Visit note: sound-art studio, touring exhibitions

The customer builds sound pieces for galleries and festivals. They want a tabletop friction drum that plays itself: a rosined stick turns in a loop of string, and the string shakes a drum skin. They will build about 12 a year in their own workshop, and rosin, string and skin must be renewable with hand tools on tour.

What they need:
- Stick speed from 60 to 600 rpm, under program control. Visitors should see it turn from across the room.
- String pull from 0.5 to 5 N, also under program control. It goes from slack to 5 N in under half a second and returns to a stored pull within 0.25 N.
- Strings are tied by hand, so the machine must take up 20 mm of extra length.
- A jam or a wrong command may never pull harder than 12 N, and that pull must break nothing.
- Each machine travels in a case pocket 430 long, 110 deep and 370 mm high, with its cord unplugged. Mass at most 2 kg.
- Their adaptors give 12 V, 3 A through a 5.5 x 2.5 mm barrel plug, centre positive. The machine may draw 9 W at most.
- Pieces are loaded from a laptop over USB-C with the case shut. One switch must stop both motions, also while the laptop is connected.
- Indoor use, up to 28 °C and 30 to 65 % humidity, eight hours a day. Nothing within a visitor's reach may pass 60 °C.
- The drive must not be heard over the drum at 1 m.

It stands on show, so they want it to look like an instrument, with the working parts in view and the electronics out of sight.

Cost aim: 300 euros a machine for materials and bought parts. They have no money for tooling.

**Design reasoning**

**What the string asks of the machine**

1. **Two load cases.** Playing is 5 N on the string and a jam is 12 N. I size for 12 N at the stick's neck and at the skin. String and skin together should give about 1.8 N/mm (an estimate to be tested), so 5 N is reached 2.8 mm past taut. At 10 mm/s that takes 0.28 s.

**Closing the pull in one bar**

2. **Stick, drum and both drives share one rail.** If they stood on the box, 12 N acting 105 mm above the lid would put 1.3 N m into a thin panel. On a 20 x 20 V-slot rail, 300 long, the pull closes inside the aluminium. The lid carries only weight.

3. **Electronics go underneath.** The mechanism is 361 long. With the 130 mm board at its end it would need 491, and the pocket gives 430. Beside it, the 56 mm board and the 62 mm fork make 118, against 110. So the rail stands on a box of 382 x 90 x 70.

4. **The drum moves and the stick stays.** Moving the stick would drag a motor lead along. With the drum on the carriage, no cable moves.

**Turning the stick**

5. **Direct drive.** Friction torque can't exceed pull times radius: 12 N x 4.2 mm to the string's middle = 0.05 N m. Playing at 5 N takes 0.02 N m. A flat NEMA 17 stepper, held to 0.3 A, gives about 0.03 N m running and 0.042 N m at most. A belt and a separate spindle would relieve the motor, but add bearings, cost and noise.

6. **The motor's own bearings carry the side load.** The neck is 71 mm above the front bearing, and the bearings are 15.9 apart. At 12 N the rear one takes 12 x 71 / 15.9 = 54 N and the front one 66 N, modest for 5 x 16 x 5 ball bearings, which stand about 380 N at rest. Where the 5 mm shaft leaves the front bearing it sees 12 x 68.6 / 12.3 = 67 MPa.

7. **Stick, ferrule and socket.** The stick is 12 mm oak, left bare at its 7.4 mm neck so that rosin holds. It stands 170 mm out of its socket, well above the drum, so it shows from afar. Plain and round it would look still while it turns, so a black spiral is painted above the neck, 140 mm high and winding nearly once round. A visitor sees a dark patch, 50 mm high and 12 wide, that travels along the stick with each turn. From 10 m it spans 17 x 4 minutes of arc, and the eye resolves about 1. Wood shrinks in dry air, so a brass ferrule on its foot takes the set screw. The acetal socket joins it to the shaft.

**Setting the pull**

8. **Screw, not lever.** A servo arm swinging 90 degrees needs a 23 mm radius for the 33 mm travel, so 0.28 N m at 12 N, and it hunts audibly. A Tr8 screw of lead 8 needs 12 x 8 / (2π x 0.62) = 25 N mm, plus about 10 for drag. One full step is 8 / 200 = 0.04 mm, or about 0.07 N.

9. **The current is the overload guard.** At 0.18 A the 0.29 N m, 1.5 A motor gives about 0.035 N m, so it stalls near 12 N wherever the carriage stands. That counts on 10 N mm of drag: with 5 it would pull 30 / 25 x 12 = 14 N, so the trimmer must come down on each machine. This guard needs no load cell, but it doesn't limit a loop that seizes and winds onto the stick. On 0.7 A the stick's motor could pull such a loop with 0.1 N m / 4.2 mm = 24 N. So its driver's trimmer is set to 0.3 A, also for speeding up: 0.14 N m x 0.3 = 0.042 N m, or 10 N. It starts more slowly for that. The turning stick's momentum adds to the pull: at 600 rpm stick and rotor hold about 6 N mm. The motor keeps pushing while that is spent, so at 1.8 N/mm it adds √(2 x 1.8 x 6) = 4.6 N, and the pull reaches about 15 N. By this estimate the 12 N limit is missed above about 250 rpm. A joint that slips under the stick, or a lower current at high speed that still plays at 5 N, has to be worked out, and the model has neither. The pull of a loop that seizes at 600 rpm has to be measured.

10. **Carriage.** The string pulls 45.3 mm above the screw. At 12 N that is 0.54 N m, or 18 N on each pair of wheels 30 apart. Four acetal V wheels carry it, and eccentric spacers take up the play. A ground ball rail would be stiffer than needed and cost more. The plate is milled 6061, 6 thick, because it holds the fork's threads.

11. **Travel and stops.** The carriage runs from -8 to +25 mm. The post stops it at the slack end. At the other end a finger on the motor bracket meets a wheel spacer, 1.5 mm before the nut would reach the coupling. A lever switch finds the slack end.

**The drum**

12. **Cane and skin.** A bamboo tube, 45 x 79.5 with a 4 mm wall, carries a 0.5 mm parchment skin (untanned hide, entered as leather). It hangs between two fork arms on rubber washers, so it can be aimed at the neck by hand. Each arm takes 6 N at 51 mm above the crossbar: 306 / 125 = 2.4 MPa. A stop screw limits the tilt to 10 degrees, which keeps the skin about 1 mm above the post.

**Making a dozen without tooling**

13. **Processes.**
- PETG prints: feet, motor plate, bracket, post, fork, switch holder, nut cups. Moulds can't pay at 12 a year. PETG is chosen over PLA, which softens near 60 °C, the most that a part within reach may get.
- Router: bamboo walls and plywood floor, with rebates that locate the glued joints.
- Laser: black acrylic lid, aluminium switch panel, rubber washers.
- Lathe: socket, stick, ferrule. Mill: carriage plate.
- Brush: the stick's spiral, masked with tape.
- Sawn: rail and tube. The skin is pulled on wet and dries tight.

14. **Bought.** Motors, screw with nut, coupling, wheels, bearings, controller and quiet stepper drivers are stock parts from 3D printers and hobby electronics.

**Power and leads**

15. **One switch in the 12 V line.** Current runs from inlet to 2 A fuse, rocker and drivers. A diode keeps USB power off the 12 V, so both motors are dead with the rocker off even when a laptop is connected. The controller homes before it plays again.

16. **Leads.** Motor leads drop through the feet and lid, are clamped below it, and have a loop so the lid can be lifted. The home switch's lead lies in the rail's slot under a cover strip. Vent slots in floor and back let air past the drivers.

**Order of assembly**

1. Glue the box with inlet and USB socket in its ends. Fit panel and board.
2. Build the carriage, roll it onto the rail, set the eccentrics, and add feet and lid.
3. Bolt on the stick drive and the tension drive. Wind the screw through the nut, then slide on the post with its bearing.
4. Set the home switch to click 0.3 mm before the post. Plug in the leads and close the lid.
5. Paint the stick's spiral and let it dry. Fit the nut cups while the tube is open, then the skin. Hang the drum, clamp the stick, rosin it and tie the string.
6. Turn down the tension driver's trimmer until the carriage stalls below 10 N on a spring balance.

**Service.** With the string off, one set screw frees the stick, and two pivot screws and the stop screw free the drum. Four lid screws open the box.

**Check against the brief**

| Target | Verdict |
|---|---|
| 60 to 600 rpm | To be tested at 0.3 A: 0.02 N m needed at 5 N, about 0.03 available |
| Turning seen across the room | To be tested at 60 and 600 rpm: 170 mm of stick shows, and from 10 m its dark patch spans 17 x 4 minutes of arc, where the eye resolves about 1 |
| 0.5 to 5 N | 5 N met: 10 N mm plus 10 for drag, of about 30 with the stall at 10 N. 0.5 N to be tested |
| Slack to 5 N in 0.5 s | 0.28 s by estimate; to be tested |
| Stored pull within 0.25 N | About 0.07 N a step, but a slip adds 0.29 N and the skin drifts; to be tested |
| 20 mm of extra string | 25 - 2.8 = 22 mm by estimate; to be tested |
| 12 N limit, no damage | Carriage: stall force to be tested on each machine, string and skin to be tested at 12 N. Missed if the loop seizes on the stick above about 250 rpm: 0.042 N m / 4.2 mm = 10 N, and about 15 N with the momentum at 600 rpm, by estimate |
| 430 x 110 x 370 | Met: 382 x 98 x 330, over the fuse cap |
| 2 kg | About 1.6 kg by estimate; to be weighed |
| 12 V adaptor and plug | Met: 5.5 x 2.5 inlet for 24 V, 5 A, centre pin to the fuse |
| 9 W | To be tested, as the stick speeds up |
| USB-C with case shut, one stop switch | Met: socket in the left end; the rocker cuts both motors' 12 V |
| 60 °C | About 9 K rise, so 37 °C, by estimate; to be tested |
| Humidity, eight hours a day | To be tested |
| Working parts in view, electronics hidden | Met: mechanism above the lid, boards below it |
| Hand-tool renewal | Rosin and string met: a hot blade and a knot. Skin not shown: it is glued as well as bound, so a glue that soaks off has to be chosen and tried |
| Noise at 1 m | To be tested |
| 300 euros | Not costed; prints, stock drive parts and no tooling serve it |

**Trade-offs and open points**
- The stick has no outer bearing, so the motor's bearings wear with it.
- String thrust passes through the coupling into the tension motor, which permits 10 N lasting. A 12 N stall exceeds that, even if the controller backs off, so this stays open until the trimmer is set as in step 6.
- There are no encoders: a slip of four full steps, 0.16 mm or 0.29 N, lasts until the next homing. That misses the 0.25 N, so the controller must home after every stall.
- Skin tension drifts with humidity, so stored points may need teaching again at each venue. As 0.25 N is only 0.14 mm, a day's drift has to be measured; if it is more, a pull sensor is needed, which the model lacks.

design.py (build123d, millimetres) builds the pieces and their assembly, and ends with product, the parts list, where each made piece names the folder of its shop programs. Its other words: bodies: what moves as one, the first standing still; joins: how the copies of a body hold; joints: a tree, each at 0 in the pose drawn; holds_by: the pair that keeps a setting, or hand, or load; stops: copies that meet at the end of a range; couples: gears, screws, belts and cables; followers: pushed along until they touch; cables: drawn only; order: each copy with the way it comes from, and how far; show: about six seconds of the product at work; yearly: how many are made in a year; spec: the ratings, loads, sizes and flows of such a product; drives: what moves each axis; tools: tool points with their payload; unit: two parts of one bought reducer or screw. Part 1 of 3:

FILE: design.py
"""String friction drum machine: one stepper spins a rosined stick in a loop of string, a second slides the drum to set the tension."""
import math

from build123d import *


# Box
BOX_L, BOX_W, BOX_H = 382, 90, 70
SIDE_T, END_T, FLOOR_T = 10, 8, 6  # board thicknesses
LIP = 4  # what a rebate leaves of a board
EDGE_R = 1
LID_T, LID_LEDGE, LID_GAP = 3, 3, 0.5
LID_SCREW_X, LID_SCREW_Y, LID_HOLE = 178, 27, 4
BLOCK, BLOCK_H = 16, 12  # corner blocks under the lid
WASHER_T = 0.5  # spreads an M3 head or nut over the acrylic
INSERT_D, INSERT_L, INSERT_PILOT = 5, 6, 4.2
PAD_L, PAD_W, PAD_T, PAD_R, PAD_X, PAD_Y = 28, 20, 3, 2, 163, 31
VENT_W, VENT_L, VENT_PITCH, VENT_COUNT, VENT_X, VENT_HIGH = 5, 28, 14, 5, 40, 44  # slots in floor and back
PANEL_L, PANEL_H, PANEL_T, PANEL_R, PANEL_X, PANEL_HIGH = 88, 40, 2, 3, 134, 32  # switch panel on the back
PANEL_SCREWS, PANEL_PILOT, PANEL_PILOT_DEEP = (78, 28), 2, 8
WINDOW_L, WINDOW_H, WINDOW_R = 58, 26, 6  # opening behind the panel
ROCKER_AT, ROCKER_HOLE, FUSE_AT, FUSE_HOLE = -14, 20, 16, 12.2  # along the panel
INLET_Y, INLET_HIGH, INLET_HOLE, INLET_RECESS, INLET_WALL = 22, 22, 12.2, 16, 3
JACK_NECK, JACK_FLATS, JACK_L, JACK_FLANGE, JACK_FLANGE_H, JACK_MOUTH, JACK_DEEP, JACK_PIN = 12, 11, 14, 13.8, 2, 6.3, 10, 2.45  # DC socket
JACK_TAG, JACK_TAG_PITCH, JACK_PANEL, JACK_NUT, JACK_NUT_H, PANEL_NUT_H = (2.2, 0.4, 4.5), 4, 2, 14, 4.3, 2
USB_FLANGE, USB_L, USB_MOUTH, USB_LEAD_D = 15, 22, (8.4, 2.6, 6.2), 3.5  # USB-C socket in the left end, with the DC socket's M12 neck
MINI_SHELL, MINI_GRIP, MINI_AT = (6.8, 3, 6), (9.5, 6.5, 20), (-23, 2)  # USB mini-B plug, and its mouth on the controller
CLEAR = {3: 3.4, 4: 4.5, 5: 5.5}  # clearance holes for M3, M4, M5

BOX_Z = PAD_T
LID_Z = BOX_Z + BOX_H
FLOOR_Z = BOX_Z + FLOOR_T
END_L = BOX_W - 2 * LIP
FLOOR_L = BOX_L - 2 * LIP
LID_L = BOX_L - 2 * (END_T - LID_LEDGE + LID_GAP)
LID_W = BOX_W - 2 * (SIDE_T - LID_LEDGE + LID_GAP)

# Rail: 20 x 20 V-slot profile, slot 6
RAIL, RAIL_L, RAIL_LEFT, RAIL_R, RAIL_BORE = 20, 300, -127, 1.5, 4.2
SLOT_MOUTH, SLOT_OPEN, SLOT_LIP, SLOT_ROOM, SLOT_DEEP, SLOT_WEB = 9, 6.2, 1.8, 11, 6.1, 1.4
SADDLE = RAIL + 0.2  # channel of the printed pieces that sit on the rail

# Feet
FOOT_L, FOOT_W, FOOT_H, FOOT_BASE, FOOT_X = 20, 70, 20, 4, (-105, 163)
ARCH_W, ARCH_SILL, ARCH_TOP, ARCH_R = 24, 3.5, 15, 3
FOOT_SCREW_Y, FOOT_SPOT, FOOT_ROOF = 23, 6.5, 5
WAY_L, WAY_W = 16, 10.5  # way for the motor lead and the hexagon key, through foot and lid
HOME_WAY, HOME_WAY_Y = (11, 7, 1.5), 14.5  # way for the home switch's lead; it passes a 3-way JST XH plug, 9.8 x 5.7
KEY_H, KEY_L = 1.2, 5  # keys that locate a foot in the rail's slot
RAIL_Z = LID_Z + FOOT_H + RAIL / 2
RAIL_TOP = RAIL_Z + RAIL / 2

# Steppers: NEMA 17 flange, pilot and D shaft
NEMA, NEMA_PITCH, NEMA_CORNER, PILOT_D, PILOT_H, SHAFT_D, SHAFT_FLAT, FLAT_L = 42.3, 31, 4, 22, 2, 5, 2, 15
STACK, STACK_FLAT, STACK_CORNER, CAP_LAP = 11.5, 28, 5, 1.7
NEMA_TAPPED = 4.5  # depth of the four M3 holes; the screws enter 4
STICK_MOTOR = {"length": 23.5, "front": 3.4, "shaft": 22}
SCREW_MOTOR = {"length": 30, "front": 8.7, "shaft": 24}
SUPPLY_VOLTS, STICK_AMPS, TENSION_AMPS = 12, 0.3, 0.18  # the most that a phase gets, set on each driver's trimmer
STALL_NEWTONS = 12  # the screw's thrust at that current, and so the most that the string can be pulled with
ROTOR_D, AIR_GAP, ROTOR_L, ROTOR_TEETH, MAGNET_L = 22, 0.1, 10, 50, 1.5
YOKE_R, POLES, POLE_W, SHOE_T, POLE_TEETH = 18, 8, 3.6, 1.2, 6
COIL_FROM, COIL_TO, COIL_T, BEARING_IN = 12.6, 16.8, 1.8, 0.3
LINER, CHEEK_T, CHEEK_W, CHEEK_H = 0.3, 0.8, 7, 2.2  # coil insulators
LINK_T, LINK_TAB = 0.8, 12  # ring that links the coils to the socket
PH_PITCH, PH_W, PH_T, PH_L, PH_FROM_REAR, PH_PROUD, PH_OUT = 2, 13.8, 4.5, 7, 5, 3.5, 4  # JST PH plug, 6 ways

# Stick axis
STICK_X, STICK_TURN = -153, -70
MOUNT_HALF, MOUNT_T, MOUNT_R, MOUNT_TAPER, MOUNT_NECK, MOUNT_REACH, MOUNT_END_R = 24, 10, 4.5, 20, 14, 62, 3
MOUNT_SCREWS = (32, 52)
MOUNT_ROOF, PILOT_BORE = 5, 22.4
SOCKET_D, SOCKET_NECK, SOCKET_L, SOCKET_STEP, SOCKET_CONE, SOCKET_EDGE, SOCKET_LIFT = 22, 14, 49, 20, 3.5, 1.5, 3
SOCKET_SCREWS = (14.5, 34)
SOCKET_BORE, SOCKET_DEEP = 12, 24
FERRULE_D, FERRULE_BORE, TENON_D = 11.96, 9, 8.9  # brass on the stick's foot takes the set screw and keeps its size in any weather
SET_D, SET_L, BUSH_D, BUSH_L, BUSH_SUNK = 3, 5, 4, 4, 0.3  # set screws in heat-set inserts
STICK_D, STICK_L, STICK_EDGE = 12, 194, 0.8
NECK_D, NECK_CONE, NECK_FROM, NECK_TO, ROSIN_T = 7.4, 36.5, 39.5, 44.3, 0.2
SPIRAL_FROM, SPIRAL_LEAD, SPIRAL_TURN, PAINT_T = 49, 100, 0.9, 0.1  # dark paint that lets the turning be seen
STICK_MOTOR_Z = RAIL_TOP + MOUNT_ROOF - MOUNT_T
SOCKET_Z = STICK_MOTOR_Z + SOCKET_LIFT
STICK_Z = SOCKET_Z + SOCKET_L - SOCKET_DEEP

# Tension axis
SCREW_HIGH = 31.7  # over the middle of the rail
SCREW_Z = RAIL_Z + SCREW_HIGH
SCREW_MOTOR_X, TRAVEL = 154, (-8, 25)  # from the post to the bracket's stop
BRACKET_T, BRACKET_L, BRACKET_W, BRACKET_TOP, BRACKET_DROP, BRACKET_EDGE, BRACKET_SCREW = 6, 19, 29, 14.5, 10.5, 1.5, 9
RIB, RIB_T, RIB_Y = 5.5, 2.5, 4
STOP_W, STOP_FROM, STOP_TO = 8, 6, 9.5  # finger behind the rail that stops the carriage 1.5 before the nut meets the coupling
POST_X, POST_T, POST_W = 31, 10, 30
POST_BORE, POST_SEAT = 13, 16.1  # the tip bearing is bonded against a shoulder
LEAD_D, LEAD_L, LEAD_X, LEAD, LEAD_STARTS, LEAD_DEEP = 8, 100, 23.5, 8, 4, 1  # Tr8 x 8 (P2)
NUT_FLANGE, NUT_FLANGE_T, NUT_BARREL, NUT_BARREL_L, NUT_BOSS, NUT_CIRCLE = 22, 3.5, 10.2, 10, 1.5, 16  # Tr8 flanged nut
NUT_SEAT, NUT_SCREW_HOLE = 10.6, 3.6  # let the nut centre itself on the screw before it is tightened
COUPLING_D, COUPLING_L, COUPLING_X = 19, 25, 114.5
HELIX_FROM, HELIX_PITCH, HELIX_TURNS, HELIX_W, SLIT_W, SLIT_L = 7.5, 2, 5, 0.45, 0.8, 5
CLAMP_D, CLAMP_OUT, CLAMP_IN, CLAMP_SEAT = 2.5, 6.2, 2.6, 2.5  # the coupling's clamp screws
B688, B625, MR105 = (8, 16, 5, 10.6), (5, 16, 5, 8.5), (5, 10, 4, 6.6)  # bore, outside, width, inner ring

# Carriage
CARRIAGE_X, PLATE, PLATE_T, PLATE_R, PLATE_EDGE = 74, 50, 6, 3, 0.3
AXLE_X, AXLE_Y, AXLE_L, AXLE_HOLE, AXLE_SINK, AXLE_SINK_D = 15, 16, 25, 5.1, 3, 11.5  # holes and sinks
WHEEL_D, WHEEL_W, WHEEL_FLAT, WHEEL_SEAT, WHEEL_RIB = 15.3, 8.8, 5.8, 9.92, 8.8  # mini V wheel, pressed 0.05 into the rail by the eccentrics
SHIM_D, SHIM_T, SPACER_D, SPACER_L = 8, 1, 8, 6
ECCENTRIC, COLLAR_HOLE, COLLAR_D, COLLAR_L = 0.5, 7.2, 7.12, 2.5  # mini V eccentric spacer
LEAD_IN = 0.3
WHEEL_STACK = 2 * MR105[2] + SHIM_T
PLATE_Z = RAIL_Z + WHEEL_STACK / 2 + SHIM_T + SPACER_L
FORK_Z = PLATE_Z + PLATE_T
FORK_T, FORK_IN, FORK_OUT, FORK_BAR, FORK_KNEE, FORK_CROTCH = 10, 23.5, 31, 8.5, 6, 4
UPRIGHT_FROM, UPRIGHT_TO, UPRIGHT_W, TOE_X, TOE_T = -1.5, 9, 24, -16, 5
TOE_SCREW, BAR_SCREW_Y = (-10, 6), 15
FORK_RAMP = (1, 2)  # leads the drum's washers in between the prongs

# Drum
TUBE_D, TUBE_L, TUBE_RIM, TUBE_Z, PIVOT_FROM_RIM = 45, 79.5, 1.5, 180, 38
TUBE_WALL, SEAT_D, SEAT_Y, TUBE_HOLE = 4, 10.5, 21.8, 7
GRIP_D, GRIP_T, GRIP_HOLE = 10, 2, 4.2  # rubber washers between fork and tube
CUP_L, CUP_W, CUP_T, CUP_BACK, CUP_FLATS, CUP_SLOT = 14, 12, 8.5, 2, 7.3, 5.2  # cages a pivot nut inside the wall
SPIGOT_D, SPIGOT_L = 6.8, 3  # centres the cup in the tube's hole
SKIN_T, SKIRT, BINDING_AT, BINDING_D, STRING_D, STRING_HOLE = 0.5, 20, 18, 0.6, 0.6, 1
TILT, TILT_PIN, TILT_PIN_DROP = (-10, 10), 3, 11.5  # a screw in the rear prong stands in a wider hole of the tube and keeps the skin off the post
PATCH_D = 12
RIM_X = CARRIAGE_X - PIVOT_FROM_RIM
PIVOT_NUT_Y = TUBE_D / 2 - TUBE_WALL - CUP_BACK

# Electrics
BOARD_L, BOARD_W, BOARD_T, BOARD_R, BOARD_HOLE, BOARD_X = 130, 56, 1.6, 3, 3.2, 20
BOARD_HOLES = [(x, y) for x in (-60, 0, 60) for y in (-23, 23)]
STANDOFF_L, STANDOFF_AF = 10, 5.5
CONTROLLER_AT, DRIVERS_AT = (-36, -4), ((0, 0), (30, 0))  # on the board
MOTOR_SOCKETS_AT, HOME_SOCKET_AT, POWER_SOCKET_AT = ((3, 15), (33, 15)), (-36, 18), (57, 8)
HEADER, HEADER_H, MODULE_T = 2.54, 11, 1.6  # socket strip and pin strip under a module
XH_PITCH, XH_T, XH_H, XH_WALL, XH_PLUG_H = 2.5, 5.75, 7, 0.8, 9.8  # JST XH
CORE_D = 1.2  # 26 AWG
CLIP_L, CLIP_W, CLIP_T, CLIPS_AT = 12, 14, 1.5, ((-80, 0), (133, 0), (-80, 18))  # cable clamps under the lid
PLUG_GRIP = 0.04  # friction lock of the plugs
HOME_Y, HOME_Z, HOME_PITCH, HOME_T, HOME_PILOT = 17, 113.5, 6.5, 5.8, 1.5  # switch behind the post
HOME_HINGE, HOME_REACH, HOME_LIFT = (-5.4, 5.3), 10.8, 12.5  # its lever
HOME_PRESSED = 6.1  # lever over the switch's holes with the carriage on the post: it switches at 6.4 and bottoms at 5.8
HOLDER_X, HOLDER_L, HOLDER_T, HOLDER_HALF, HOLDER_ARM, HOLDER_EAR = 10, 18, 20, 9.5, 4, 6  # slides in the rail's rear slot to set the switch
HOLDER_WAY, HOLDER_WAY_Z = 2.6, 6.3  # grips the switch's lead
COVER_X, COVER_L, COVER_T, COVER_BARB, COVER_RAMP = -80, 50, 0.5, 0.3, 1  # keeps that lead in the slot
HOME_X = POST_X + POST_T - HOME_PRESSED
BOARD_Z = FLOOR_Z + STANDOFF_L

UP, DOWN = (Align.CENTER, Align.CENTER, Align.MIN), (Align.CENTER, Align.CENTER, Align.MAX)
FROM_X = (Align.MIN, Align.CENTER, Align.MIN)
SIDES = (-1, 1)


def at(origin, z=(0, 0, 1), x=None):
    """A place by its origin and the way its z axis (and x axis) points."""
    return Plane(origin, x_dir=x, z_dir=z).location


def corners(x, y):
    return [(i * x, j * y) for i in SIDES for j in SIDES]


def turned(points):
    """A solid of revolution about z through (radius, z) points."""
    with BuildPart() as solid:
        with BuildSketch(Plane.XZ):
            with BuildLine():
                Polyline(*points, close=True)
            make_face()
        revolve(axis=Axis.Z)
    return solid.part


def ring(bore, outside, high):
    with BuildPart() as solid:
        Cylinder(outside / 2, high, align=UP)
        Hole(bore / 2)
    return solid.part


# ---------------------------------------------------------------- box

def box_side():
    """A long board, outer face on z = 0, with rebates for the ends, the floor and the lid."""
    with BuildPart() as side:
        Box(BOX_L, BOX_H, SIDE_T, align=(Align.CENTER, Align.MIN, Align.MIN))
        fillet(side.edges().group_by(Axis.Z)[0], EDGE_R)
        with BuildSketch(Plane.XY.offset(LIP)):
            with Locations(*[(s * (BOX_L - END_T) / 2, BOX_H / 2) for s in SIDES]):
                Rectangle(END_T, BOX_H)
            with Locations((0, FLOOR_T / 2)):
                Rectangle(BOX_L, FLOOR_T)
        extrude(amount=SIDE_T, mode=Mode.SUBTRACT)
        with Locations((0, BOX_H - LID_T / 2, SIDE_T)):
            Box(BOX_L, LID_T, LID_LEDGE, align=DOWN, mode=Mode.SUBTRACT)
    return side.part


def make_box_front():
    return box_side()


def make_box_back():
    with BuildPart() as back:
        add(box_side())
        with BuildSketch():
            with Locations((PANEL_X, PANEL_HIGH)):
                RectangleRounded(WINDOW_L, WINDOW_H, WINDOW_R)
            with Locations((VENT_X, VENT_HIGH)), GridLocations(VENT_PITCH, 0, VENT_COUNT, 1):
                SlotOverall(VENT_L, VENT_W, rotation=90)
        extrude(amount=SIDE_T, mode=Mode.SUBTRACT)
        with Locations((PANEL_X, PANEL_HIGH)), GridLocations(*PANEL_SCREWS, 2, 2):
            Cylinder(PANEL_PILOT / 2, PANEL_PILOT_DEEP, align=UP, mode=Mode.SUBTRACT)
    return back.part


def box_end():
    """A short board, outer face on z = 0, with rebates for the floor and for the lid on its corner blocks, and a recessed hole for an M12 socket."""
    with BuildPart() as end:
        Box(END_L, BOX_H, END_T, align=(Align.CENTER, Align.MIN, Align.MIN))
        with Locations((0, FLOOR_T / 2, LIP)):
            Box(END_L, FLOOR_T, END_T, align=UP, mode=Mode.SUBTRACT)
        with Locations((0, BOX_H - (LID_T + BLOCK_H) / 2, END_T)):
            Box(END_L, LID_T + BLOCK_H, LID_LEDGE, align=DOWN, mode=Mode.SUBTRACT)
        with Locations(at((-INLET_Y, INLET_HIGH, 0), (0, 0, -1))):
            CounterBoreHole(INLET_HOLE / 2, INLET_RECESS / 2, END_T - INLET_WALL)
    return end.part


def make_box_left_end():
    return box_end()


def make_box_right_end():
    return box_end()


def make_box_floor():
    with BuildPart() as floor:
        with BuildSketch():
            Rectangle(FLOOR_L, END_L)
            with Locations((VENT_X, 0)), GridLocations(VENT_PITCH, 0, VENT_COUNT, 1):
                SlotOverall(VENT_L, VENT_W, rotation=90, mode=Mode.SUBTRACT)
        extrude(amount=FLOOR_T)
        with Locations(*[at((BOARD_X + x, y, 0), (0, 0, -1)) for x, y in BOARD_HOLES]):
            CounterSinkHole(CLEAR[3] / 2, COUNTERSINK / 2, counter_sink_angle=90)
    return floor.part


def make_corner_block():
    with BuildPart() as block:
        Box(BLOCK, BLOCK, BLOCK_H, align=DOWN)
        Hole(INSERT_PILOT / 2)
    return block.part


def make_pad():
    with BuildPart() as pad:
        with BuildSketch():
            RectangleRounded(PAD_L, PAD_W, PAD_R)
        extrude(amount=PAD_T)
    return pad.part


def make_lid():
    with BuildPart() as lid:
        with BuildSketch():
            RectangleRounded(LID_L, LID_W, EDGE_R)
            with Locations(*corners(LID_SCREW_X, LID_SCREW_Y)):
                Circle(LID_HOLE / 2, mode=Mode.SUBTRACT)
            with Locations(*[(x, 0) for x in FOOT_X]):
                SlotOverall(WAY_L, WAY_W, mode=Mode.SUBTRACT)
                with GridLocations(0, 2 * FOOT_SCREW_Y, 1, 2):
                    Circle(LID_HOLE / 2, mode=Mode.SUBTRACT)  # wide round M3: acrylic grows more than the rail
            with Locations((FOOT_X[0], HOME_WAY_Y)):
                RectangleRounded(*HOME_WAY, mode=Mode.SUBTRACT)
        extrude(amount=LID_T)
    return lid.part


def make_switch_panel():
    with BuildPart() as panel:
        with BuildSketch():
            RectangleRounded(PANEL_L, PANEL_H, PANEL_R)
            with GridLocations(*PANEL_SCREWS, 2, 2):
                Circle(CLEAR[3] / 2, mode=Mode.SUBTRACT)
            for x, d in ((ROCKER_AT, ROCKER_HOLE), (FUSE_AT, FUSE_HOLE)):
                with Locations((x, 0)):
                    Circle(d / 2, mode=Mode.SUBTRACT)
        extrude(amount=-PANEL_T)
    return panel.part


# ---------------------------------------------------------------- frame

def rail_section():
    face, floor = RAIL / 2, RAIL / 2 - SLOT_DEEP
    web = SLOT_WEB / math.sqrt(2)
    half = [(SLOT_MOUTH / 2, face), (SLOT_OPEN / 2, face - (SLOT_MOUTH - SLOT_OPEN) / 2), (SLOT_OPEN / 2, face - SLOT_LIP),
            (SLOT_ROOM / 2, face - SLOT_LIP), (SLOT_ROOM / 2, SLOT_ROOM / 2 + web), (floor - web, floor)]
    with BuildSketch() as section:
        RectangleRounded(RAIL, RAIL, RAIL_R)
        with PolarLocations(0, 4):
            Polygon(*half[::-1], *[(-x, y) for x, y in half], align=None, mode=Mode.SUBTRACT)
        Circle(RAIL_BORE / 2, mode=Mode.SUBTRACT)
    return section.sketch


def make_rail():
    with BuildPart() as rail:
        extrude(Plane.YZ * rail_section(), amount=RAIL_L)
    return rail.part


def slot_keys(long):
    """Two keys on z = 0 that lie in the mouth of a rail's slot along x, with room for a hammer nut between them."""
    half, gap = (SLOT_MOUTH - 0.4) / 2, long / 2 - KEY_L
    with BuildPart() as keys:
        with BuildSketch(Plane.YZ):
            Polygon((-half, 0), (half, 0), (half - KEY_H, KEY_H), (KEY_H - half, KEY_H), align=None)
        extrude(amount=long / 2, both=True)
        with BuildSketch(Plane.XZ):
            Polygon((KEY_H - gap, 0), (gap - KEY_H, 0), (gap, KEY_H), (-gap, KEY_H), align=None)
        extrude(amount=half, both=True, mode=Mode.SUBTRACT)
    return keys.part


def make_foot():
    flank = FOOT_H - FOOT_BASE
    with BuildPart() as foot:
        with BuildSketch(Plane.YZ) as outline:
            with BuildLine():
                Polyline((RAIL / 2 + flank, FOOT_BASE), (FOOT_W / 2, FOOT_BASE), (FOOT_W / 2, 0), (0, 0), (0, FOOT_H), (RAIL / 2, FOOT_H))
                RadiusArc((RAIL / 2, FOOT_H), (RAIL / 2 + flank, FOOT_BASE), -flank)
            make_face()
            mirror(about=Plane.YZ)
            fillet([v for v in outline.vertices() if abs(v.X) > FOOT_W / 2 - 1 and v.Y > 1], EDGE_R)
        extrude(amount=FOOT_L / 2, both=True)
        with BuildSketch(Plane.YZ) as arch:
            Polygon((-ARCH_W / 2, ARCH_SILL), (ARCH_W / 2, ARCH_SILL), (0, ARCH_TOP), align=None)
            fillet(arch.vertices().sort_by(Axis.Y)[-1], ARCH_R)
        extrude(amount=FOOT_L / 2, both=True, mode=Mode.SUBTRACT)
        with Locations((0, 0, FOOT_H)):
            add(slot_keys(FOOT_L))
        with BuildSketch():
            SlotOverall(WAY_L, WAY_W)
        extrude(amount=ARCH_SILL, mode=Mode.SUBTRACT)
        Cylinder(WAY_W / 2, FOOT_H - FOOT_ROOF, align=UP, mode=Mode.SUBTRACT)
        Hole(CLEAR[5] / 2)
        with Locations((0, 0, FOOT_BASE)), GridLocations(0, 2 * FOOT_SCREW_Y, 1, 2):
            Cylinder(FOOT_SPOT / 2, FOOT_BASE, align=UP, mode=Mode.SUBTRACT)
            Hole(CLEAR[3] / 2)
        with BuildSketch():
            with Locations((0, HOME_WAY_Y)):
                RectangleRounded(*HOME_WAY)
        extrude(amount=FOOT_H, mode=Mode.SUBTRACT)
    return foot.part


def make_motor_plate():
    half = [(-MOUNT_HALF, MOUNT_HALF), (MOUNT_TAPER, MOUNT_HALF), (MOUNT_TAPER + MOUNT_HALF - MOUNT_NECK, MOUNT_NECK), (MOUNT_REACH, MOUNT_NECK)]
    with BuildPart() as plate:
        with BuildSketch() as plan:
            Polygon(*[(x, -y) for x, y in half], *half[::-1], align=None)
            fillet(plan.vertices().group_by(Axis.X)[0], MOUNT_R)
            fillet(plan.vertices().group_by(Axis.X)[-1], MOUNT_END_R)
        extrude(amount=MOUNT_T)
        with Locations((RAIL_LEFT - STICK_X, 0)):
            Box(MOUNT_REACH, SADDLE, MOUNT_T - MOUNT_ROOF, align=FROM_X, mode=Mode.SUBTRACT)
        with Locations(at((0, 0, 0), (0, 0, -1))):
            CounterSinkHole(PILOT_BORE / 2, PILOT_BORE / 2 + LEAD_IN, counter_sink_angle=90)
        with GridLocations(NEMA_PITCH, NEMA_PITCH, 2, 2):
            Hole(CLEAR[3] / 2)
        with Locations(*[(x, 0) for x in MOUNT_SCREWS]):
            Hole(CLEAR[5] / 2)
    return plate.part


def make_motor_bracket():
    """The motor's face lies on x = 0, the middle of the rail on z = 0."""
    with BuildPart() as bracket:
        with BuildSketch(Plane.YZ) as flange:
            with Locations((0, SCREW_HIGH)):
                Rectangle(NEMA, NEMA)
            chamfer(flange.vertices(), NEMA_CORNER)
        extrude(amount=-BRACKET_T)
        with BuildSketch(Plane.YZ) as saddle:
            with Locations((0, -BRACKET_DROP)):
                Rectangle(BRACKET_W, BRACKET_DROP + BRACKET_TOP, align=(Align.CENTER, Align.MIN))
            chamfer(saddle.vertices().group_by(Axis.Y)[-1], BRACKET_EDGE)
        extrude(amount=-BRACKET_L)
        for s in SIDES:
            with BuildSketch(Plane.XZ.offset(s * RIB_Y)):
                Polygon((-BRACKET_T - RIB, BRACKET_TOP), (-BRACKET_T, BRACKET_TOP), (-BRACKET_T, BRACKET_TOP + RIB), align=None)
            extrude(amount=RIB_T / 2, both=True)
        with Locations((0, 0, RAIL / 2)):
            Box(2 * BRACKET_L, SADDLE, 2 * RAIL, align=DOWN, mode=Mode.SUBTRACT)
        with BuildSketch(Plane.YZ):
            with Locations((SADDLE / 2, STOP_FROM)):
                Rectangle(STOP_W, STOP_TO - STOP_FROM, align=Align.MIN)
        extrude(amount=CARRIAGE_X + TRAVEL[1] + AXLE_X + SPACER_D / 2 - SCREW_MOTOR_X)
        with Locations(at((0, 0, SCREW_HIGH), (1, 0, 0), (0, 1, 0))):
            CounterSinkHole(PILOT_BORE / 2, PILOT_BORE / 2 + LEAD_IN, counter_sink_angle=90)
            with GridLocations(NEMA_PITCH, NEMA_PITCH, 2, 2):
                Hole(CLEAR[3] / 2, BRACKET_T)
        with Locations(at((-BRACKET_SCREW, 0, 0), (0, 1, 0))):
            Hole(CLEAR[5] / 2)
    return bracket.part


def make_post():
    """The face toward the stick lies on x = 0, the middle of the rail on z = 0."""
    with BuildPart() as post:
        with BuildSketch(Plane.YZ):
            with Locations((0, SCREW_HIGH)):
                Circle(POST_W / 2)
                Rectangle(POST_W, SCREW_HIGH + RAIL / 2, align=(Align.CENTER, Align.MAX))
            Rectangle(SADDLE, RAIL, mode=Mode.SUBTRACT)
        extrude(amount=POST_T)
        with Locations(at((0, 0, SCREW_HIGH), (-1, 0, 0))):
            CounterBoreHole(POST_BORE / 2, POST_SEAT / 2, B688[2] + LEAD_IN)
            CounterSinkHole(POST_SEAT / 2, POST_SEAT / 2 + LEAD_IN, 1, 90)
        with Locations(at((POST_T / 2, 0, 0), (0, 1, 0))):
            Hole(CLEAR[4] / 2)
    return post.part


def make_switch_holder():
    """The face on the rail lies on y = 0, the screw on the y axis; the arm reaches round the post and carries the switch on its inner side."""
    x, z, seat = HOME_X - HOLDER_X, HOME_Z - RAIL_Z, HOME_Y + HOME_T - RAIL / 2
    with BuildPart() as holder:
        Box(HOLDER_L, HOLDER_T, 2 * HOLDER_HALF, align=(Align.CENTER, Align.MIN, Align.CENTER))
        with BuildSketch(Plane.XZ.offset(-seat)):
            with Locations((0, HOLDER_ARM)):
                Rectangle(x, HOLDER_HALF - HOLDER_ARM, align=Align.MIN)
            with Locations((x, z)):
                SlotCenterToCenter(HOME_PITCH, HOLDER_EAR, rotation=90)
                with GridLocations(0, HOME_PITCH, 1, 2):
                    Circle(HOME_PILOT / 2, mode=Mode.SUBTRACT)
        extrude(amount=seat - HOLDER_T)
        with Locations(at((0, 0, 0), (0, -1, 0), (1, 0, 0))):
            add(slot_keys(HOLDER_L))
            Hole(CLEAR[5] / 2)
        with Locations(at((0, seat - HOME_T / 2, HOLDER_WAY_Z), (1, 0, 0))):
            Hole(HOLDER_WAY / 2, HOLDER_L)
    return holder.part


def make_slot_cover():
    """Flush with the rail's face on z = 0, along x; its thin face bows to let the barbs past the slot's lips, and their sloped backs let it peel out."""
    mouth, leg, barb, crest = SLOT_MOUTH / 2 - 0.1, SLOT_OPEN / 2 - 0.1, SLOT_OPEN / 2 + COVER_BARB, -SLOT_LIP - COVER_BARB
    half = [(mouth, 0), (mouth - COVER_T, -COVER_T), (leg, -COVER_T), (leg, crest + barb - leg), (barb, crest),
            (leg, crest - COVER_RAMP), (leg - COVER_T, crest - COVER_RAMP), (leg - COVER_T, -COVER_T)]
    with BuildPart() as cover:
        with BuildSketch(Plane.YZ):
            Polygon(*half[::-1], *[(-y, z) for y, z in half], align=None)
        extrude(amount=COVER_L)
    return cover.part


# ---------------------------------------------------------------- stick

def make_socket():
    top, cone = SOCKET_L, SOCKET_STEP + SOCKET_CONE
    with BuildPart() as socket:
        add(turned([(SHAFT_D / 2 + LEAD_IN, 0), (SOCKET_NECK / 2, 0), (SOCKET_NECK / 2, SOCKET_STEP), (SOCKET_D / 2, cone),
                    (SOCKET_D / 2, top - SOCKET_EDGE), (SOCKET_D / 2 - SOCKET_EDGE, top), (SOCKET_BORE / 2 + LEAD_IN, top),
                    (SOCKET_BORE / 2, top - LEAD_IN), (SOCKET_BORE / 2, top - SOCKET_DEEP), (SHAFT_D / 2, top - SOCKET_DEEP), (SHAFT_D / 2, LEAD_IN)]))
        with Locations(*[at((0, 0, z), (1, 0, 0)) for z in SOCKET_SCREWS]):
            Cylinder(BUSH_D / 2, SOCKET_D, align=UP, mode=Mode.SUBTRACT)
    return socket.part


def make_stick():
    r = STICK_D / 2
    return turned([(0, 0), (TENON_D / 2 - STICK_EDGE, 0), (TENON_D / 2, STICK_EDGE), (TENON_D / 2, SOCKET_DEEP), (r, SOCKET_DEEP),
                   (r, NECK_CONE), (NECK_D / 2, NECK_FROM), (NECK_D / 2, NECK_TO), (r, NECK_TO), (r, STICK_L - STICK_EDGE), (r - STICK_EDGE, STICK_L), (0, STICK_L)])


def make_ferrule():
    with BuildPart() as ferrule:
        Cylinder(FERRULE_D / 2, SOCKET_DEEP, align=UP)
        chamfer(ferrule.edges().group_by(Axis.Z)[0], LEAD_IN)
        Hole(FERRULE_BORE / 2)
    return ferrule.part


def make_rosin():
    return ring(NECK_D, NECK_D + 2 * ROSIN_T, NECK_TO - NECK_FROM)


def make_spiral():
    """Paint that winds nearly once round the stick; its lower end lies on z = 0."""
    r, half, top = STICK_D / 2, SPIRAL_LEAD / 4, (SPIRAL_TURN + 0.5) * SPIRAL_LEAD + 1
    band = helical_cut([(r - 1, -half), (r + 1, -half), (r + 1, half), (r - 1, half)], SPIRAL_LEAD, SPIRAL_TURN)
    with BuildPart() as paint:
        add(turned([(r, -1), (r + PAINT_T, -1), (r + PAINT_T, top), (r, top)]))
        add(Location((0, 0, half), (0, 0, 180 * (1 - SPIRAL_TURN))) * band, mode=Mode.INTERSECT)
    return paint.part


# ---------------------------------------------------------------- carriage and drum

def make_carriage_plate():
    with BuildPart() as plate:
        with BuildSketch():
            RectangleRounded(PLATE, PLATE, PLATE_R)
        extrude(amount=PLATE_T)
        chamfer(plate.edges().filter_by(Plane.XY), PLATE_EDGE)
        with Locations(*[(s * AXLE_X, AXLE_Y, PLATE_T) for s in SIDES]):
            CounterBoreHole(AXLE_HOLE / 2, AXLE_SINK_D / 2, AXLE_SINK)
        with Locations(*[(s * (AXLE_X - ECCENTRIC), -AXLE_Y, PLATE_T) for s in SIDES]):
            CounterBoreHole(COLLAR_HOLE / 2, AXLE_SINK_D / 2, AXLE_SINK)
        with Locations(*[(TOE_SCREW[0], s * TOE_SCREW[1]) for s in SIDES]):
            Hole(4 / 2)  # M4
        with Locations(*[(0, s * BAR_SCREW_Y) for s in SIDES]):
            Hole(3 / 2)  # M3
    return plate.part


def make_wheel():
    flank = (WHEEL_W - WHEEL_FLAT) / 2
    half = [(WHEEL_RIB / 2, SHIM_T / 2), (WHEEL_SEAT / 2, SHIM_T / 2), (WHEEL_SEAT / 2, WHEEL_W / 2 - LEAD_IN), (WHEEL_SEAT / 2 + LEAD_IN, WHEEL_W / 2),
            (WHEEL_D / 2 - flank, WHEEL_W / 2), (WHEEL_D / 2, WHEEL_FLAT / 2)]
    return turned(half + [(r, -z) for r, z in half[::-1]])


def make_spacer():
    return ring(AXLE_HOLE, SPACER_D, SPACER_L)


def make_eccentric_spacer():
    with BuildPart() as spacer:
        with BuildSketch():
            RegularPolygon(SPACER_D / 2, 6, major_radius=False)
        extrude(amount=-SPACER_L)
        Cylinder(COLLAR_D / 2, COLLAR_L, align=UP)
        chamfer(spacer.edges().group_by(Axis.Z)[-1], LEAD_IN)
        with Locations((ECCENTRIC, 0)):
            Hole(AXLE_HOLE / 2)
    return spacer.part


def make_fork():
    """Fork, nut upright and toe in one print; the origin is the middle of the carriage plate's top."""
    pivot, screw = TUBE_Z - FORK_Z, SCREW_Z - FORK_Z
    with BuildPart() as fork:
        with BuildSketch(Plane.YZ) as prongs:
            Rectangle(2 * FORK_OUT, pivot + FORK_T / 2, align=(Align.CENTER, Align.MIN))
            chamfer(prongs.vertices().group_by(Axis.Y)[0], FORK_KNEE)
            fillet(prongs.vertices().group_by(Axis.Y)[1], 2 * FORK_KNEE)
            with Locations((0, FORK_BAR)):
                RectangleRounded(2 * FORK_IN, 2 * pivot, FORK_CROTCH, align=(Align.CENTER, Align.MIN), mode=Mode.SUBTRACT)
            (wide, high), tip = FORK_RAMP, pivot + FORK_T / 2
            Polygon((-FORK_IN, tip - high), (FORK_IN, tip - high), (FORK_IN + wide, tip), (-FORK_IN - wide, tip), align=None, mode=Mode.SUBTRACT)
        extrude(amount=FORK_T / 2, both=True)
        with BuildSketch(Plane.XZ):
            with Locations((0, pivot)):
                Circle(FORK_T / 2)
                Rectangle(FORK_T, pivot, align=(Align.CENTER, Align.MAX))
        extrude(amount=FORK_OUT, both=True, mode=Mode.INTERSECT)
        with BuildSketch(Plane.YZ.offset(UPRIGHT_FROM)):
            with Locations((0, screw)):
                Circle(UPRIGHT_W / 2)
                Rectangle(UPRIGHT_W, screw, align=(Align.CENTER, Align.MAX))
        extrude(amount=UPRIGHT_TO - UPRIGHT_FROM)
        with Locations((TOE_X, 0)):
            Box(-TOE_X, UPRIGHT_W, TOE_T, align=FROM_X)
        with Locations(at((UPRIGHT_TO, 0, screw), (1, 0, 0), (0, 1, 0))):
            CounterSinkHole(NUT_SEAT / 2, NUT_SEAT / 2 + LEAD_IN, counter_sink_angle=90)
            with GridLocations(NUT_CIRCLE, 0, 2, 1):
                Hole(NUT_SCREW_HOLE / 2)
        with Locations(at((0, 0, pivot), (0, 1, 0))):
            Hole(CLEAR[4] / 2)
        with Locations(at((0, FORK_OUT, pivot - TILT_PIN_DROP), (0, 1, 0))):
            CounterBoreHole(CLEAR[TILT_PIN] / 2, BUSH_D / 2, BUSH_L + 1, FORK_OUT - FORK_IN)
        with Locations(*[(TOE_SCREW[0], s * TOE_SCREW[1]) for s in SIDES]):
            Hole(CLEAR[4] / 2)
        with Locations(*[(0, s * BAR_SCREW_Y) for s in SIDES]):
            Hole(CLEAR[3] / 2)
    return fork.part


def make_tube():
    """The covered rim lies on z = 0."""
    with BuildPart() as tube:
        Cylinder(TUBE_D / 2, TUBE_L, align=UP)
        fillet(tube.edges().filter_by(GeomType.CIRCLE), TUBE_RIM)
        Hole(TUBE_D / 2 - TUBE_WALL)
        with Locations(*[at((0, s * TUBE_D / 2, PIVOT_FROM_RIM), (0, s, 0)) for s in SIDES]):
            CounterBoreHole(TUBE_HOLE / 2, SEAT_D / 2, TUBE_D / 2 - SEAT_Y, 2 * TUBE_WALL)
        with Locations(at((TILT_PIN_DROP, 0, PIVOT_FROM_RIM), (0, 1, 0))):
            Cylinder(TUBE_HOLE / 2, TUBE_D / 2, align=UP, mode=Mode.SUBTRACT)
    return tube.part


def drum_end(grown, long):
    """The rounded end of the tube, grown all round; its face lies on z = grown."""
    with BuildPart() as end:
        with Locations((0, 0, grown)):
            Cylinder(TUBE_D / 2 + grown, long + grown, align=DOWN)
        fillet(end.edges().group_by(Axis.Z)[-1], TUBE_RIM + grown)
    return end.part


def make_membrane():
    with BuildPart() as skin:
        add(drum_end(SKIN_T, SKIRT))
        add(drum_end(0, SKIRT), mode=Mode.SUBTRACT)
        Hole(STRING_HOLE / 2)
    return skin.part


def make_patch():
    return ring(STRING_HOLE, PATCH_D, SKIN_T)


def make_binding():
    """Two turns of thread and their knot."""
    r = TUBE_D / 2 + SKIN_T + BINDING_D / 2
    with BuildPart() as thread:
        with BuildSketch(Plane.XZ):
            with Locations((r, 0)), GridLocations(0, 0.8 * BINDING_D, 1, 2):
                Circle(BINDING_D / 2)
        revolve(axis=Axis.Z)
        with Locations(at((0, r, 0), (0, 1, 0))):
            Cylinder(0.3 * BINDING_D, 2.5 * BINDING_D, align=UP)
    return thread.part


def make_nut_cup():
    """The tube's axis is z; the curved back lies on its bore at +y. The nut slides in from +z and is walled in both ways along its screw."""
    face = TUBE_D / 2 - TUBE_WALL - CUP_T
    with BuildPart() as cup:
        with BuildSketch() as section:
            Circle(TUBE_D / 2 - TUBE_WALL)
            with Locations((0, face)):
                Rectangle(CUP_W, TUBE_D, align=(Align.CENTER, Align.MIN), mode=Mode.INTERSECT)
            chamfer(section.vertices().group_by(Axis.Y)[0], 2 * LEAD_IN)
        extrude(amount=CUP_L / 2, both=True)
        with Locations(at((0, face, 0), (0, 1, 0))):
            Cylinder(SPIGOT_D / 2, CUP_T + SPIGOT_L, align=UP)
        chamfer(cup.edges().group_by(Axis.Y)[-1], LEAD_IN)
        with BuildSketch(Plane.XZ.offset(-PIVOT_NUT_Y)):
            RegularPolygon(CUP_FLATS / 2, 6, major_radius=False, rotation=30)
            Rectangle(CUP_FLATS, CUP_L, align=(Align.CENTER, Align.MIN))
        extrude(amount=CUP_SLOT, mode=Mode.SUBTRACT)
        with Locations(at((0, 0, 0), (0, 1, 0))):
            Hole(CLEAR[4] / 2)
    return cup.part


def make_friction_washer():
    return ring(GRIP_HOLE, GRIP_D, GRIP_T)


# ---------------------------------------------------------------- bought drive parts

def motor_block(top, high, corner):
    with BuildPart() as block:
        with Locations((0, 0, top)):
            Box(NEMA, NEMA, high, align=DOWN)
        chamfer(block.edges().filter_by(Axis.Z), corner)
    return block.part


def cap_laps(top):
    """The four corners at which an end cap overlaps the stack."""
    wide = (NEMA - STACK_FLAT) / 2
    with BuildPart() as laps:
        with Locations((0, 0, top)), GridLocations(NEMA - wide, NEMA - wide, 2, 2):
            Box(wide, wide, CAP_LAP, align=DOWN)
        add(motor_block(top, CAP_LAP, NEMA_CORNER), mode=Mode.INTERSECT)
    return laps.part


def motor_bearings(motor):
    """The heights on which a motor's two bearings stand."""
    return -motor["front"] - BEARING_IN, -motor["front"] - STACK + BEARING_IN - B625[2]


def motor_front_cap(motor):
    front = motor["front"]
    with BuildPart() as cap:
        add(motor_block(0, front, NEMA_CORNER))
        add(cap_laps(-front))
        Cylinder(PILOT_D / 2, PILOT_H, align=UP)
        with BuildSketch(Plane.XY.offset(-front)):
            Circle(YOKE_R)
            Circle(ROTOR_D / 2, mode=Mode.SUBTRACT)
        extrude(amount=front - 1.2, mode=Mode.SUBTRACT)
        with Locations((0, 0, motor_bearings(motor)[0])):
            Cylinder(B625[1] / 2, B625[2], align=UP, mode=Mode.SUBTRACT)
        Hole(B625[3] / 2 + 0.5)
        with GridLocations(NEMA_PITCH, NEMA_PITCH, 2, 2):
            Hole(3 / 2)  # M3
    return cap.part


def motor_rear_cap(motor):
    top, rear = -motor["front"] - STACK, -motor["length"]
    with BuildPart() as cap:
        add(motor_block(top, top - rear, NEMA_CORNER))
        chamfer(cap.edges().group_by(Axis.Z)[0], 0.6)
        add(cap_laps(top + CAP_LAP))
        with BuildSketch(Plane.XY.offset(top)):
            Circle(YOKE_R)
            Circle(ROTOR_D / 2, mode=Mode.SUBTRACT)
        extrude(amount=rear - top + 2, mode=Mode.SUBTRACT)
        add(motor_link_ring(motor), mode=Mode.SUBTRACT)
        with Locations((0, 0, top)):
            CounterBoreHole(B625[3] / 2 + 0.5, B625[1] / 2, B625[2] - BEARING_IN + 0.5)
        with Locations(at((0, 0, rear), (0, 0, -1), (1, 0, 0))), GridLocations(NEMA_PITCH, NEMA_PITCH, 2, 2):
            CounterBoreHole(3 / 2, 2.8, 2.2)
    return cap.part


def motor_stator(motor):
    top, bore = -motor["front"], ROTOR_D / 2 + AIR_GAP
    with BuildPart() as stator:
        add(motor_block(top, STACK, STACK_CORNER))
        add([cap_laps(top), cap_laps(top - STACK + CAP_LAP)], mode=Mode.SUBTRACT)
        with BuildSketch(Plane.XY.offset(top)):
            Circle(YOKE_R)
            Circle(bore + SHOE_T, mode=Mode.SUBTRACT)
            with PolarLocations(0, POLES):
                Rectangle(NEMA, POLE_W, align=(Align.MIN, Align.CENTER), mode=Mode.SUBTRACT)
            with PolarLocations(bore + SHOE_T / 2, POLES, start_angle=180 / POLES):
                Rectangle(2 * SHOE_T, 0.8)
            for pole in range(POLES):
                first = pole * 360 / POLES - (POLE_TEETH - 2) * 180 / ROTOR_TEETH
                with PolarLocations(bore, POLE_TEETH - 1, first, (POLE_TEETH - 1) * 360 / ROTOR_TEETH):
                    Rectangle(1, 0.7)
            Circle(bore)
            with GridLocations(NEMA_PITCH, NEMA_PITCH, 2, 2):
                Circle(3 / 2)
        extrude(amount=-STACK, mode=Mode.SUBTRACT)
    return stator.part


def motor_windings(motor):
    with BuildPart() as coils:
        for pole in range(POLES):
            with BuildSketch(Plane(Rot(0, 0, pole * 360 / POLES) * Plane.YZ.offset(COIL_FROM).location)):
                with Locations((0, -motor["front"] - STACK / 2)):
                    RectangleRounded(POLE_W + 2 * COIL_T, STACK + 2 * (LINER + COIL_T), COIL_T)
                    Rectangle(POLE_W, STACK + 2 * LINER, mode=Mode.SUBTRACT)
            extrude(amount=COIL_TO - COIL_FROM)
    return coils.part


def make_motor_insulator():
    """Lies on one end of the stack, under the coils, with a cheek on either side of them."""
    with BuildPart() as insulator:
        with BuildSketch():
            with PolarLocations(COIL_FROM - CHEEK_T, POLES):
                Rectangle(YOKE_R - COIL_FROM + CHEEK_T / 2, POLE_W, align=(Align.MIN, Align.CENTER))
        extrude(amount=LINER)
        with BuildSketch():
            Circle(YOKE_R - 0.05)
            Circle(YOKE_R - CHEEK_T, mode=Mode.SUBTRACT)
            with PolarLocations(COIL_FROM - CHEEK_T / 2, POLES):
                Rectangle(CHEEK_T, CHEEK_W)
        extrude(amount=CHEEK_H)
    return insulator.part


def motor_link_ring(motor):
    with BuildPart() as link:
        with BuildSketch(Plane.XY.offset(-motor["front"] - STACK - CHEEK_H)):
            Circle(YOKE_R - 0.2)
            Rectangle(LINK_TAB, NEMA / 2, align=(Align.CENTER, Align.MAX))
            Circle(COIL_FROM - CHEEK_T, mode=Mode.SUBTRACT)
        extrude(amount=-LINK_T)
    return link.part


def motor_rotor(motor):
    """Shaft, magnet and two toothed halves, half a tooth apart; the shaft's flat faces +x."""
    middle, tail = -motor["front"] - STACK / 2, motor_bearings(motor)[1]
    with BuildPart() as rotor:
        with Locations((0, 0, tail)):
            Cylinder(SHAFT_D / 2, motor["shaft"] - tail, align=UP)
        chamfer(rotor.edges().group_by(Axis.Z)[-1], LEAD_IN)
        with Locations((SHAFT_FLAT, 0, motor["shaft"] - FLAT_L)):
            Box(SHAFT_D, SHAFT_D, FLAT_L, align=FROM_X, mode=Mode.SUBTRACT)
        with Locations((0, 0, middle)):
            Cylinder(B625[3] / 2 - 0.5, STACK - 2 * BEARING_IN)
            Cylinder(ROTOR_D / 2 - 1.5, MAGNET_L)
        for s in SIDES:
            with BuildSketch(Plane.XY.offset(middle + s * MAGNET_L / 2)):
                Circle(ROTOR_D / 2)
                with PolarLocations(ROTOR_D / 2, ROTOR_TEETH, start_angle=s * 90 / ROTOR_TEETH):
                    Rectangle(1.2, 0.75, mode=Mode.SUBTRACT)
            extrude(amount=s * (ROTOR_L - MAGNET_L) / 2)
    return rotor.part


def motor_tie_screw(motor):
    with BuildPart() as screw:
        Cylinder(2.7, 2, align=UP)
        Cylinder(3 / 2, motor["length"] - 2.2 - NEMA_TAPPED, align=DOWN)
        with Locations((0, 0, 2)), PolarLocations(0, 2, angular_range=180):
            Box(3, 0.7, 1.2, align=DOWN, mode=Mode.SUBTRACT)
    return screw.part


def make_motor_socket():
    """JST PH header on the side of a motor; it opens toward +z."""
    with BuildPart() as socket:
        with Locations((0, -0.5)):
            Box(PH_W + 2, PH_T + 2.5, PH_PROUD, align=UP)
        with Locations((0, 0, PH_PROUD + PH_OUT - PH_L)):
            add(ph_plug(0), mode=Mode.SUBTRACT)
    return socket.part


def ph_plug(grip=PLUG_GRIP):
    with BuildPart() as plug:
        Box(PH_W + grip, PH_T, PH_L, align=UP)
        with Locations((0, -PH_T / 2)):
            Box(PH_W / 2, 1, PH_L, align=UP)  # key
        with Locations((0, 0, PH_L)), GridLocations(PH_PITCH, 0, 6, 1):
            Box(1.4, 2, 1.5, align=DOWN, mode=Mode.SUBTRACT)
    return plug.part


def bearing_inner(size):
    return ring(size[0], size[3], size[2])


def bearing_outer(size):
    """The outer ring with its sunken shields."""
    bore, outside, wide, inner = size
    land, gap = outside / 2 - 0.07 * outside, inner / 2 + 0.01
    return turned([(gap, 0.3), (land, 0.3), (land, 0), (outside / 2, 0), (outside / 2, wide), (land, wide), (land, wide - 0.3), (gap, wide - 0.3)])


def helical_cut(section, lead, turns=1):
    """One turn of a groove, or a part of one, whose section is given as (radius, z) points."""
    with BuildPart() as groove:
        with BuildLine() as path:
            Helix(lead, turns * lead, max(r for r, z in section))
        with BuildSketch(Plane.XZ):
            Polygon(*section, align=None)
        sweep(path=path.line, is_frenet=True)
    return groove.part


def make_lead_screw():
    pitch, r = LEAD / LEAD_STARTS, LEAD_D / 2
    root, mouth = 0.18 * pitch, 0.34 * pitch
    groove = helical_cut([(r - LEAD_DEEP, -root), (r + 0.2, -mouth), (r + 0.2, mouth), (r - LEAD_DEEP, root)], LEAD)
    with BuildPart() as screw:
        Cylinder(r, LEAD_L, align=UP)
        chamfer(screw.edges().filter_by(GeomType.CIRCLE), 0.6)
        with Locations(*[(0, 0, (k + 0.25) * pitch - LEAD) for k in range(-1, int((LEAD_L + LEAD) / pitch) + 1)]):
            add(groove, mode=Mode.SUBTRACT)
    return screw.part


def make_lead_nut():
    """The flange bears on z = 0; the barrel points to -z."""
    with BuildPart() as nut:
        Cylinder(NUT_FLANGE / 2, NUT_FLANGE_T, align=UP)
        chamfer(nut.edges().filter_by(GeomType.CIRCLE), LEAD_IN)
        Cylinder(NUT_BARREL / 2, NUT_BARREL_L, align=DOWN)
        Cylinder(NUT_BARREL / 2, NUT_FLANGE_T + NUT_BOSS, align=UP)
        Hole(LEAD_D / 2 + 0.05)
        with PolarLocations(NUT_CIRCLE / 2, 4):
            Hole(3 / 2)  # M3
    return nut.part


def make_coupling():
    """The bore for the lead screw opens at z = 0; the clamp screws lie at +y."""
    r, w = COUPLING_D / 2, HELIX_W / 2
    slit = helical_cut([(LEAD_D / 2 - 1, -w), (r + 0.5, -w), (r + 0.5, w), (LEAD_D / 2 - 1, w)], HELIX_PITCH)
    shaft_seat = HELIX_FROM + HELIX_TURNS * HELIX_PITCH + 0.5
    with BuildPart() as coupling:
        Cylinder(r, COUPLING_L, align=UP)
        chamfer(coupling.edges().filter_by(GeomType.CIRCLE), 0.5)
        with Locations(at((0, 0, 0), (0, 0, -1))):
            CounterBoreHole(SHAFT_D / 2, LEAD_D / 2, shaft_seat)
        with Locations(*[Location((0, 0, HELIX_FROM + k * HELIX_PITCH), (0, 0, 90)) for k in range(HELIX_TURNS)]):
            add(slit, mode=Mode.SUBTRACT)
        with Locations((0, 0, 0), (0, 0, COUPLING_L)):
            Box(SLIT_W, COUPLING_D, 2 * SLIT_L, mode=Mode.SUBTRACT)
        with Locations(*[at((CLAMP_SEAT, CLAMP_OUT, z), (1, 0, 0)) for z in (CLAMP_IN, COUPLING_L - CLAMP_IN)]):
            Hole(CLAMP_D / 2)
            Cylinder(CAP_HEAD[CLAMP_D][0] / 2 + 0.1, r, align=UP, mode=Mode.SUBTRACT)
    return coupling.part


# ---------------------------------------------------------------- fasteners

CAP_HEAD = {2.5: (4.5, 2), 3: (5.5, 2.5), 4: (7, 3)}  # ISO 4762: head, key
BUTTON_HEAD = {4: (7.6, 2.2, 2.5), 5: (9.5, 2.75, 3)}  # ISO 7380: head, height, key
COUNTERSINK = 6.72  # ISO 10642 M3
PITCH = {3: 0.5, 4: 0.7, 5: 0.8}


def hexagon(flats, top, high):
    with BuildPart() as prism:
        with BuildSketch(Plane.XY.offset(top)):
            RegularPolygon(flats / 2, 6, major_radius=False)
        extrude(amount=-high)
    return prism.part


def shank(d, long):
    with BuildPart() as rod:
        Cylinder(d / 2, long, align=DOWN)
        chamfer(rod.edges().group_by(Axis.Z)[0], 0.12 * d)
    return rod.part


def cap_screw(d, long):
    head, key = CAP_HEAD[d]
    with BuildPart() as screw:
        Cylinder(head / 2, d, align=UP)
        chamfer(screw.edges().group_by(Axis.Z)[-1], 0.1 * d)
        add(shank(d, long))
        add(hexagon(key, d, 0.55 * d), mode=Mode.SUBTRACT)
    return screw.part


def button_screw(d, long):
    head, high, key = BUTTON_HEAD[d]
    with BuildPart() as screw:
        with BuildSketch(Plane.XZ):
            with BuildLine():
                Polyline((0.2 * head, high), (0, high), (0, 0), (head / 2, 0), (head / 2, 0.15 * high))
                RadiusArc((head / 2, 0.15 * high), (0.2 * head, high), -0.6 * head)
            make_face()
        revolve(axis=Axis.Z)
        add(shank(d, long))
        add(hexagon(key, high, 0.6 * high), mode=Mode.SUBTRACT)
    return screw.part


def pan_screw(d, long, head, high):
    with BuildPart() as screw:
        Cylinder(head / 2, high, align=UP)
        fillet(screw.edges().group_by(Axis.Z)[-1], 0.55 * high)
        add(shank(d, long))
        with Locations((0, 0, high)), PolarLocations(0, 2, angular_range=180):
            Box(head / 2, d / 5, high / 2, align=DOWN, mode=Mode.SUBTRACT)
    return screw.part

def make_floor_screw():
    with BuildPart() as screw:
        add(shank(3, 10))
        Cone(3 / 2, COUNTERSINK / 2, (COUNTERSINK - 3) / 2, align=DOWN)
        add(hexagon(2, 0, 1.3), mode=Mode.SUBTRACT)
    return screw.part


def make_set_screw():
    with BuildPart() as screw:
        add(shank(SET_D, SET_L))
        add(hexagon(SET_D / 2, 0, 1.95), mode=Mode.SUBTRACT)
    return screw.part


def make_socket_insert():
    with BuildPart() as insert:
        Cylinder(BUSH_D / 2, BUSH_L, align=DOWN)
        Hole(SET_D / 2)
    return insert.part


def hex_nut(d, flats, high, collar=0):
    """A nut on z = 0; a lock nut has a collar round its nylon ring."""
    r, edge = flats / 2, 0.1 * flats
    with BuildPart() as nut:
        add(turned([(0, 0), (r, 0), (r + edge, 0.6 * edge), (r + edge, high - 0.6 * edge), (r, high), (0, high)]))
        add(hexagon(flats, high, high), mode=Mode.INTERSECT)
        if collar:
            Cylinder(r - 0.2, high + collar, align=UP)
            fillet(nut.edges().group_by(Axis.Z)[-1], 0.5 * collar)
        Hole(d / 2)
    return nut.part


def hammer_nut(d):
    """For slot 6; the shoulders bear on z = 0 and the slot runs along x."""
    long, wide, thick, bevel, rib = 10, 5.8, 3.1, 1, 1.3
    with BuildPart() as nut:
        Box(wide, long, thick, align=DOWN)
        chamfer(nut.edges().filter_by(Axis.X).group_by(Axis.Z)[0], bevel)
        with BuildSketch() as plan:
            Rectangle(wide, long)
            fillet([v for v in plan.vertices() if v.X * v.Y > 0], 0.45 * wide)
        extrude(amount=-thick, mode=Mode.INTERSECT)
        with BuildSketch() as neck:
            Rectangle(wide, wide)
            fillet([v for v in neck.vertices() if v.X * v.Y > 0], 0.45 * wide)
        extrude(amount=rib)
        Hole(d / 2)
    return nut.part


def make_insert():
    with BuildPart() as insert:
        add(shank(INSERT_D, INSERT_L))
        Hole(3 / 2)
        Box(INSERT_D, 0.8, 1, align=DOWN, mode=Mode.SUBTRACT)
    return insert.part


def make_standoff():
    with BuildPart() as standoff:
        Cylinder(0.59 * STANDOFF_AF, STANDOFF_L, align=UP)
        chamfer(standoff.edges().filter_by(GeomType.CIRCLE), 0.08 * STANDOFF_AF)
        with BuildSketch():
            RegularPolygon(STANDOFF_AF / 2, 6, major_radius=False, rotation=30)
        extrude(amount=STANDOFF_L, mode=Mode.INTERSECT)
        Hole(3 / 2)
    return standoff.part


# ---------------------------------------------------------------- electrics

def make_board():
    with BuildPart() as board:
        with BuildSketch():
            RectangleRounded(BOARD_L, BOARD_W, BOARD_R)
            with Locations(*BOARD_HOLES):
                Circle(BOARD_HOLE / 2, mode=Mode.SUBTRACT)
        extrude(amount=BOARD_T)
    return board.part


def header_strips(pins, rows):
    with BuildPart() as strips:
        with GridLocations(0, rows * HEADER, 1, 2):
            Box(pins * HEADER, HEADER, HEADER_H, align=UP)
    return strips.part


MINI_MOUTH = at((MINI_AT[0], 0, HEADER_H + MODULE_T + MINI_AT[1]), (-1, 0, 0), (0, 1, 0))


def make_controller():
    with BuildPart() as module:
        with Locations((0, 0, HEADER_H)):
            Box(43.2, 17.8, MODULE_T, align=UP)
        with Locations((0, 0, HEADER_H + MODULE_T)):
            Box(7, 7, 1.2, rotation=(0, 0, 45), align=UP)  # ATmega328P
            with Locations((MINI_AT[0], 0)):
                Box(9, 7.7, 2 * MINI_AT[1], align=FROM_X)  # USB socket
            with Locations((9, 0)):
                Box(3.5, 6, 2.5, align=UP)  # reset button
        with Locations(MINI_MOUTH):
            Box(*MINI_SHELL, align=DOWN, mode=Mode.SUBTRACT)
    return module.part


def make_driver():
    with BuildPart() as module:
        with Locations((0, 0, HEADER_H)):
            Box(20.3, 15.2, MODULE_T, align=UP)
        with Locations((7.5, 0, HEADER_H + MODULE_T)):
            Cylinder(1.5, 1.5, align=UP)  # current trimmer
    return module.part


def make_heat_sink():
    with BuildPart() as sink:
        Box(9, 9, 12, align=UP)
        with Locations((0, 0, 2)), GridLocations(2.05, 0, 4, 1):
            Box(1.25, 9, 12, align=UP, mode=Mode.SUBTRACT)
    return sink.part


def xh_plug(ways, grip=PLUG_GRIP):
    with BuildPart() as plug:
        with Locations((0, 0, 2)):
            Box((ways + 1) * XH_PITCH - 2 * XH_WALL + grip, XH_T - 2 * XH_WALL, XH_PLUG_H - 2, align=UP)
            with Locations((0, (XH_T - XH_WALL) / 2)), GridLocations((ways - 1) * XH_PITCH, 0, 2, 1):
                Box(1, XH_WALL, XH_PLUG_H - 2, align=UP)  # keys
        with Locations((0, 0, XH_PLUG_H)), GridLocations(XH_PITCH, 0, ways, 1):
            Box(1.8, 2.4, 1.5, align=DOWN, mode=Mode.SUBTRACT)
    return plug.part


def xh_socket(ways):
    with BuildPart() as socket:
        Box((ways + 1) * XH_PITCH, XH_T, XH_H, align=UP)
        add(xh_plug(ways, 0), mode=Mode.SUBTRACT)
    return socket.part


def make_home_switch_case():
    """Broad side on z = 0, origin between the screw holes, lever at +y."""
    with BuildPart() as case:
        with Locations((0, 1.75)):
            Box(12.8, 6.5, HOME_T, align=UP)
        chamfer(case.edges().filter_by(Axis.Z), 0.4)
        with GridLocations(HOME_PITCH, 0, 2, 1):
            Hole(1)
        with Locations((*HOME_HINGE, HOME_T / 2)):
            Cylinder(0.65, 3.4, mode=Mode.SUBTRACT)
        with Locations((0, -2.75, HOME_T / 2)), GridLocations(2 * HEADER, 0, 3, 1):
            Box(0.5, 2.5, 1.2)  # terminals
    return case.part


def make_home_switch_lever():
    with BuildPart() as lever:
        with Locations(Location((*HOME_HINGE, HOME_T / 2), (0, 0, HOME_LIFT))):
            Cylinder(0.6, 3.2)
            Box(HOME_REACH, 0.3, 3.2, align=(Align.MIN, Align.CENTER, Align.CENTER))
    return lever.part
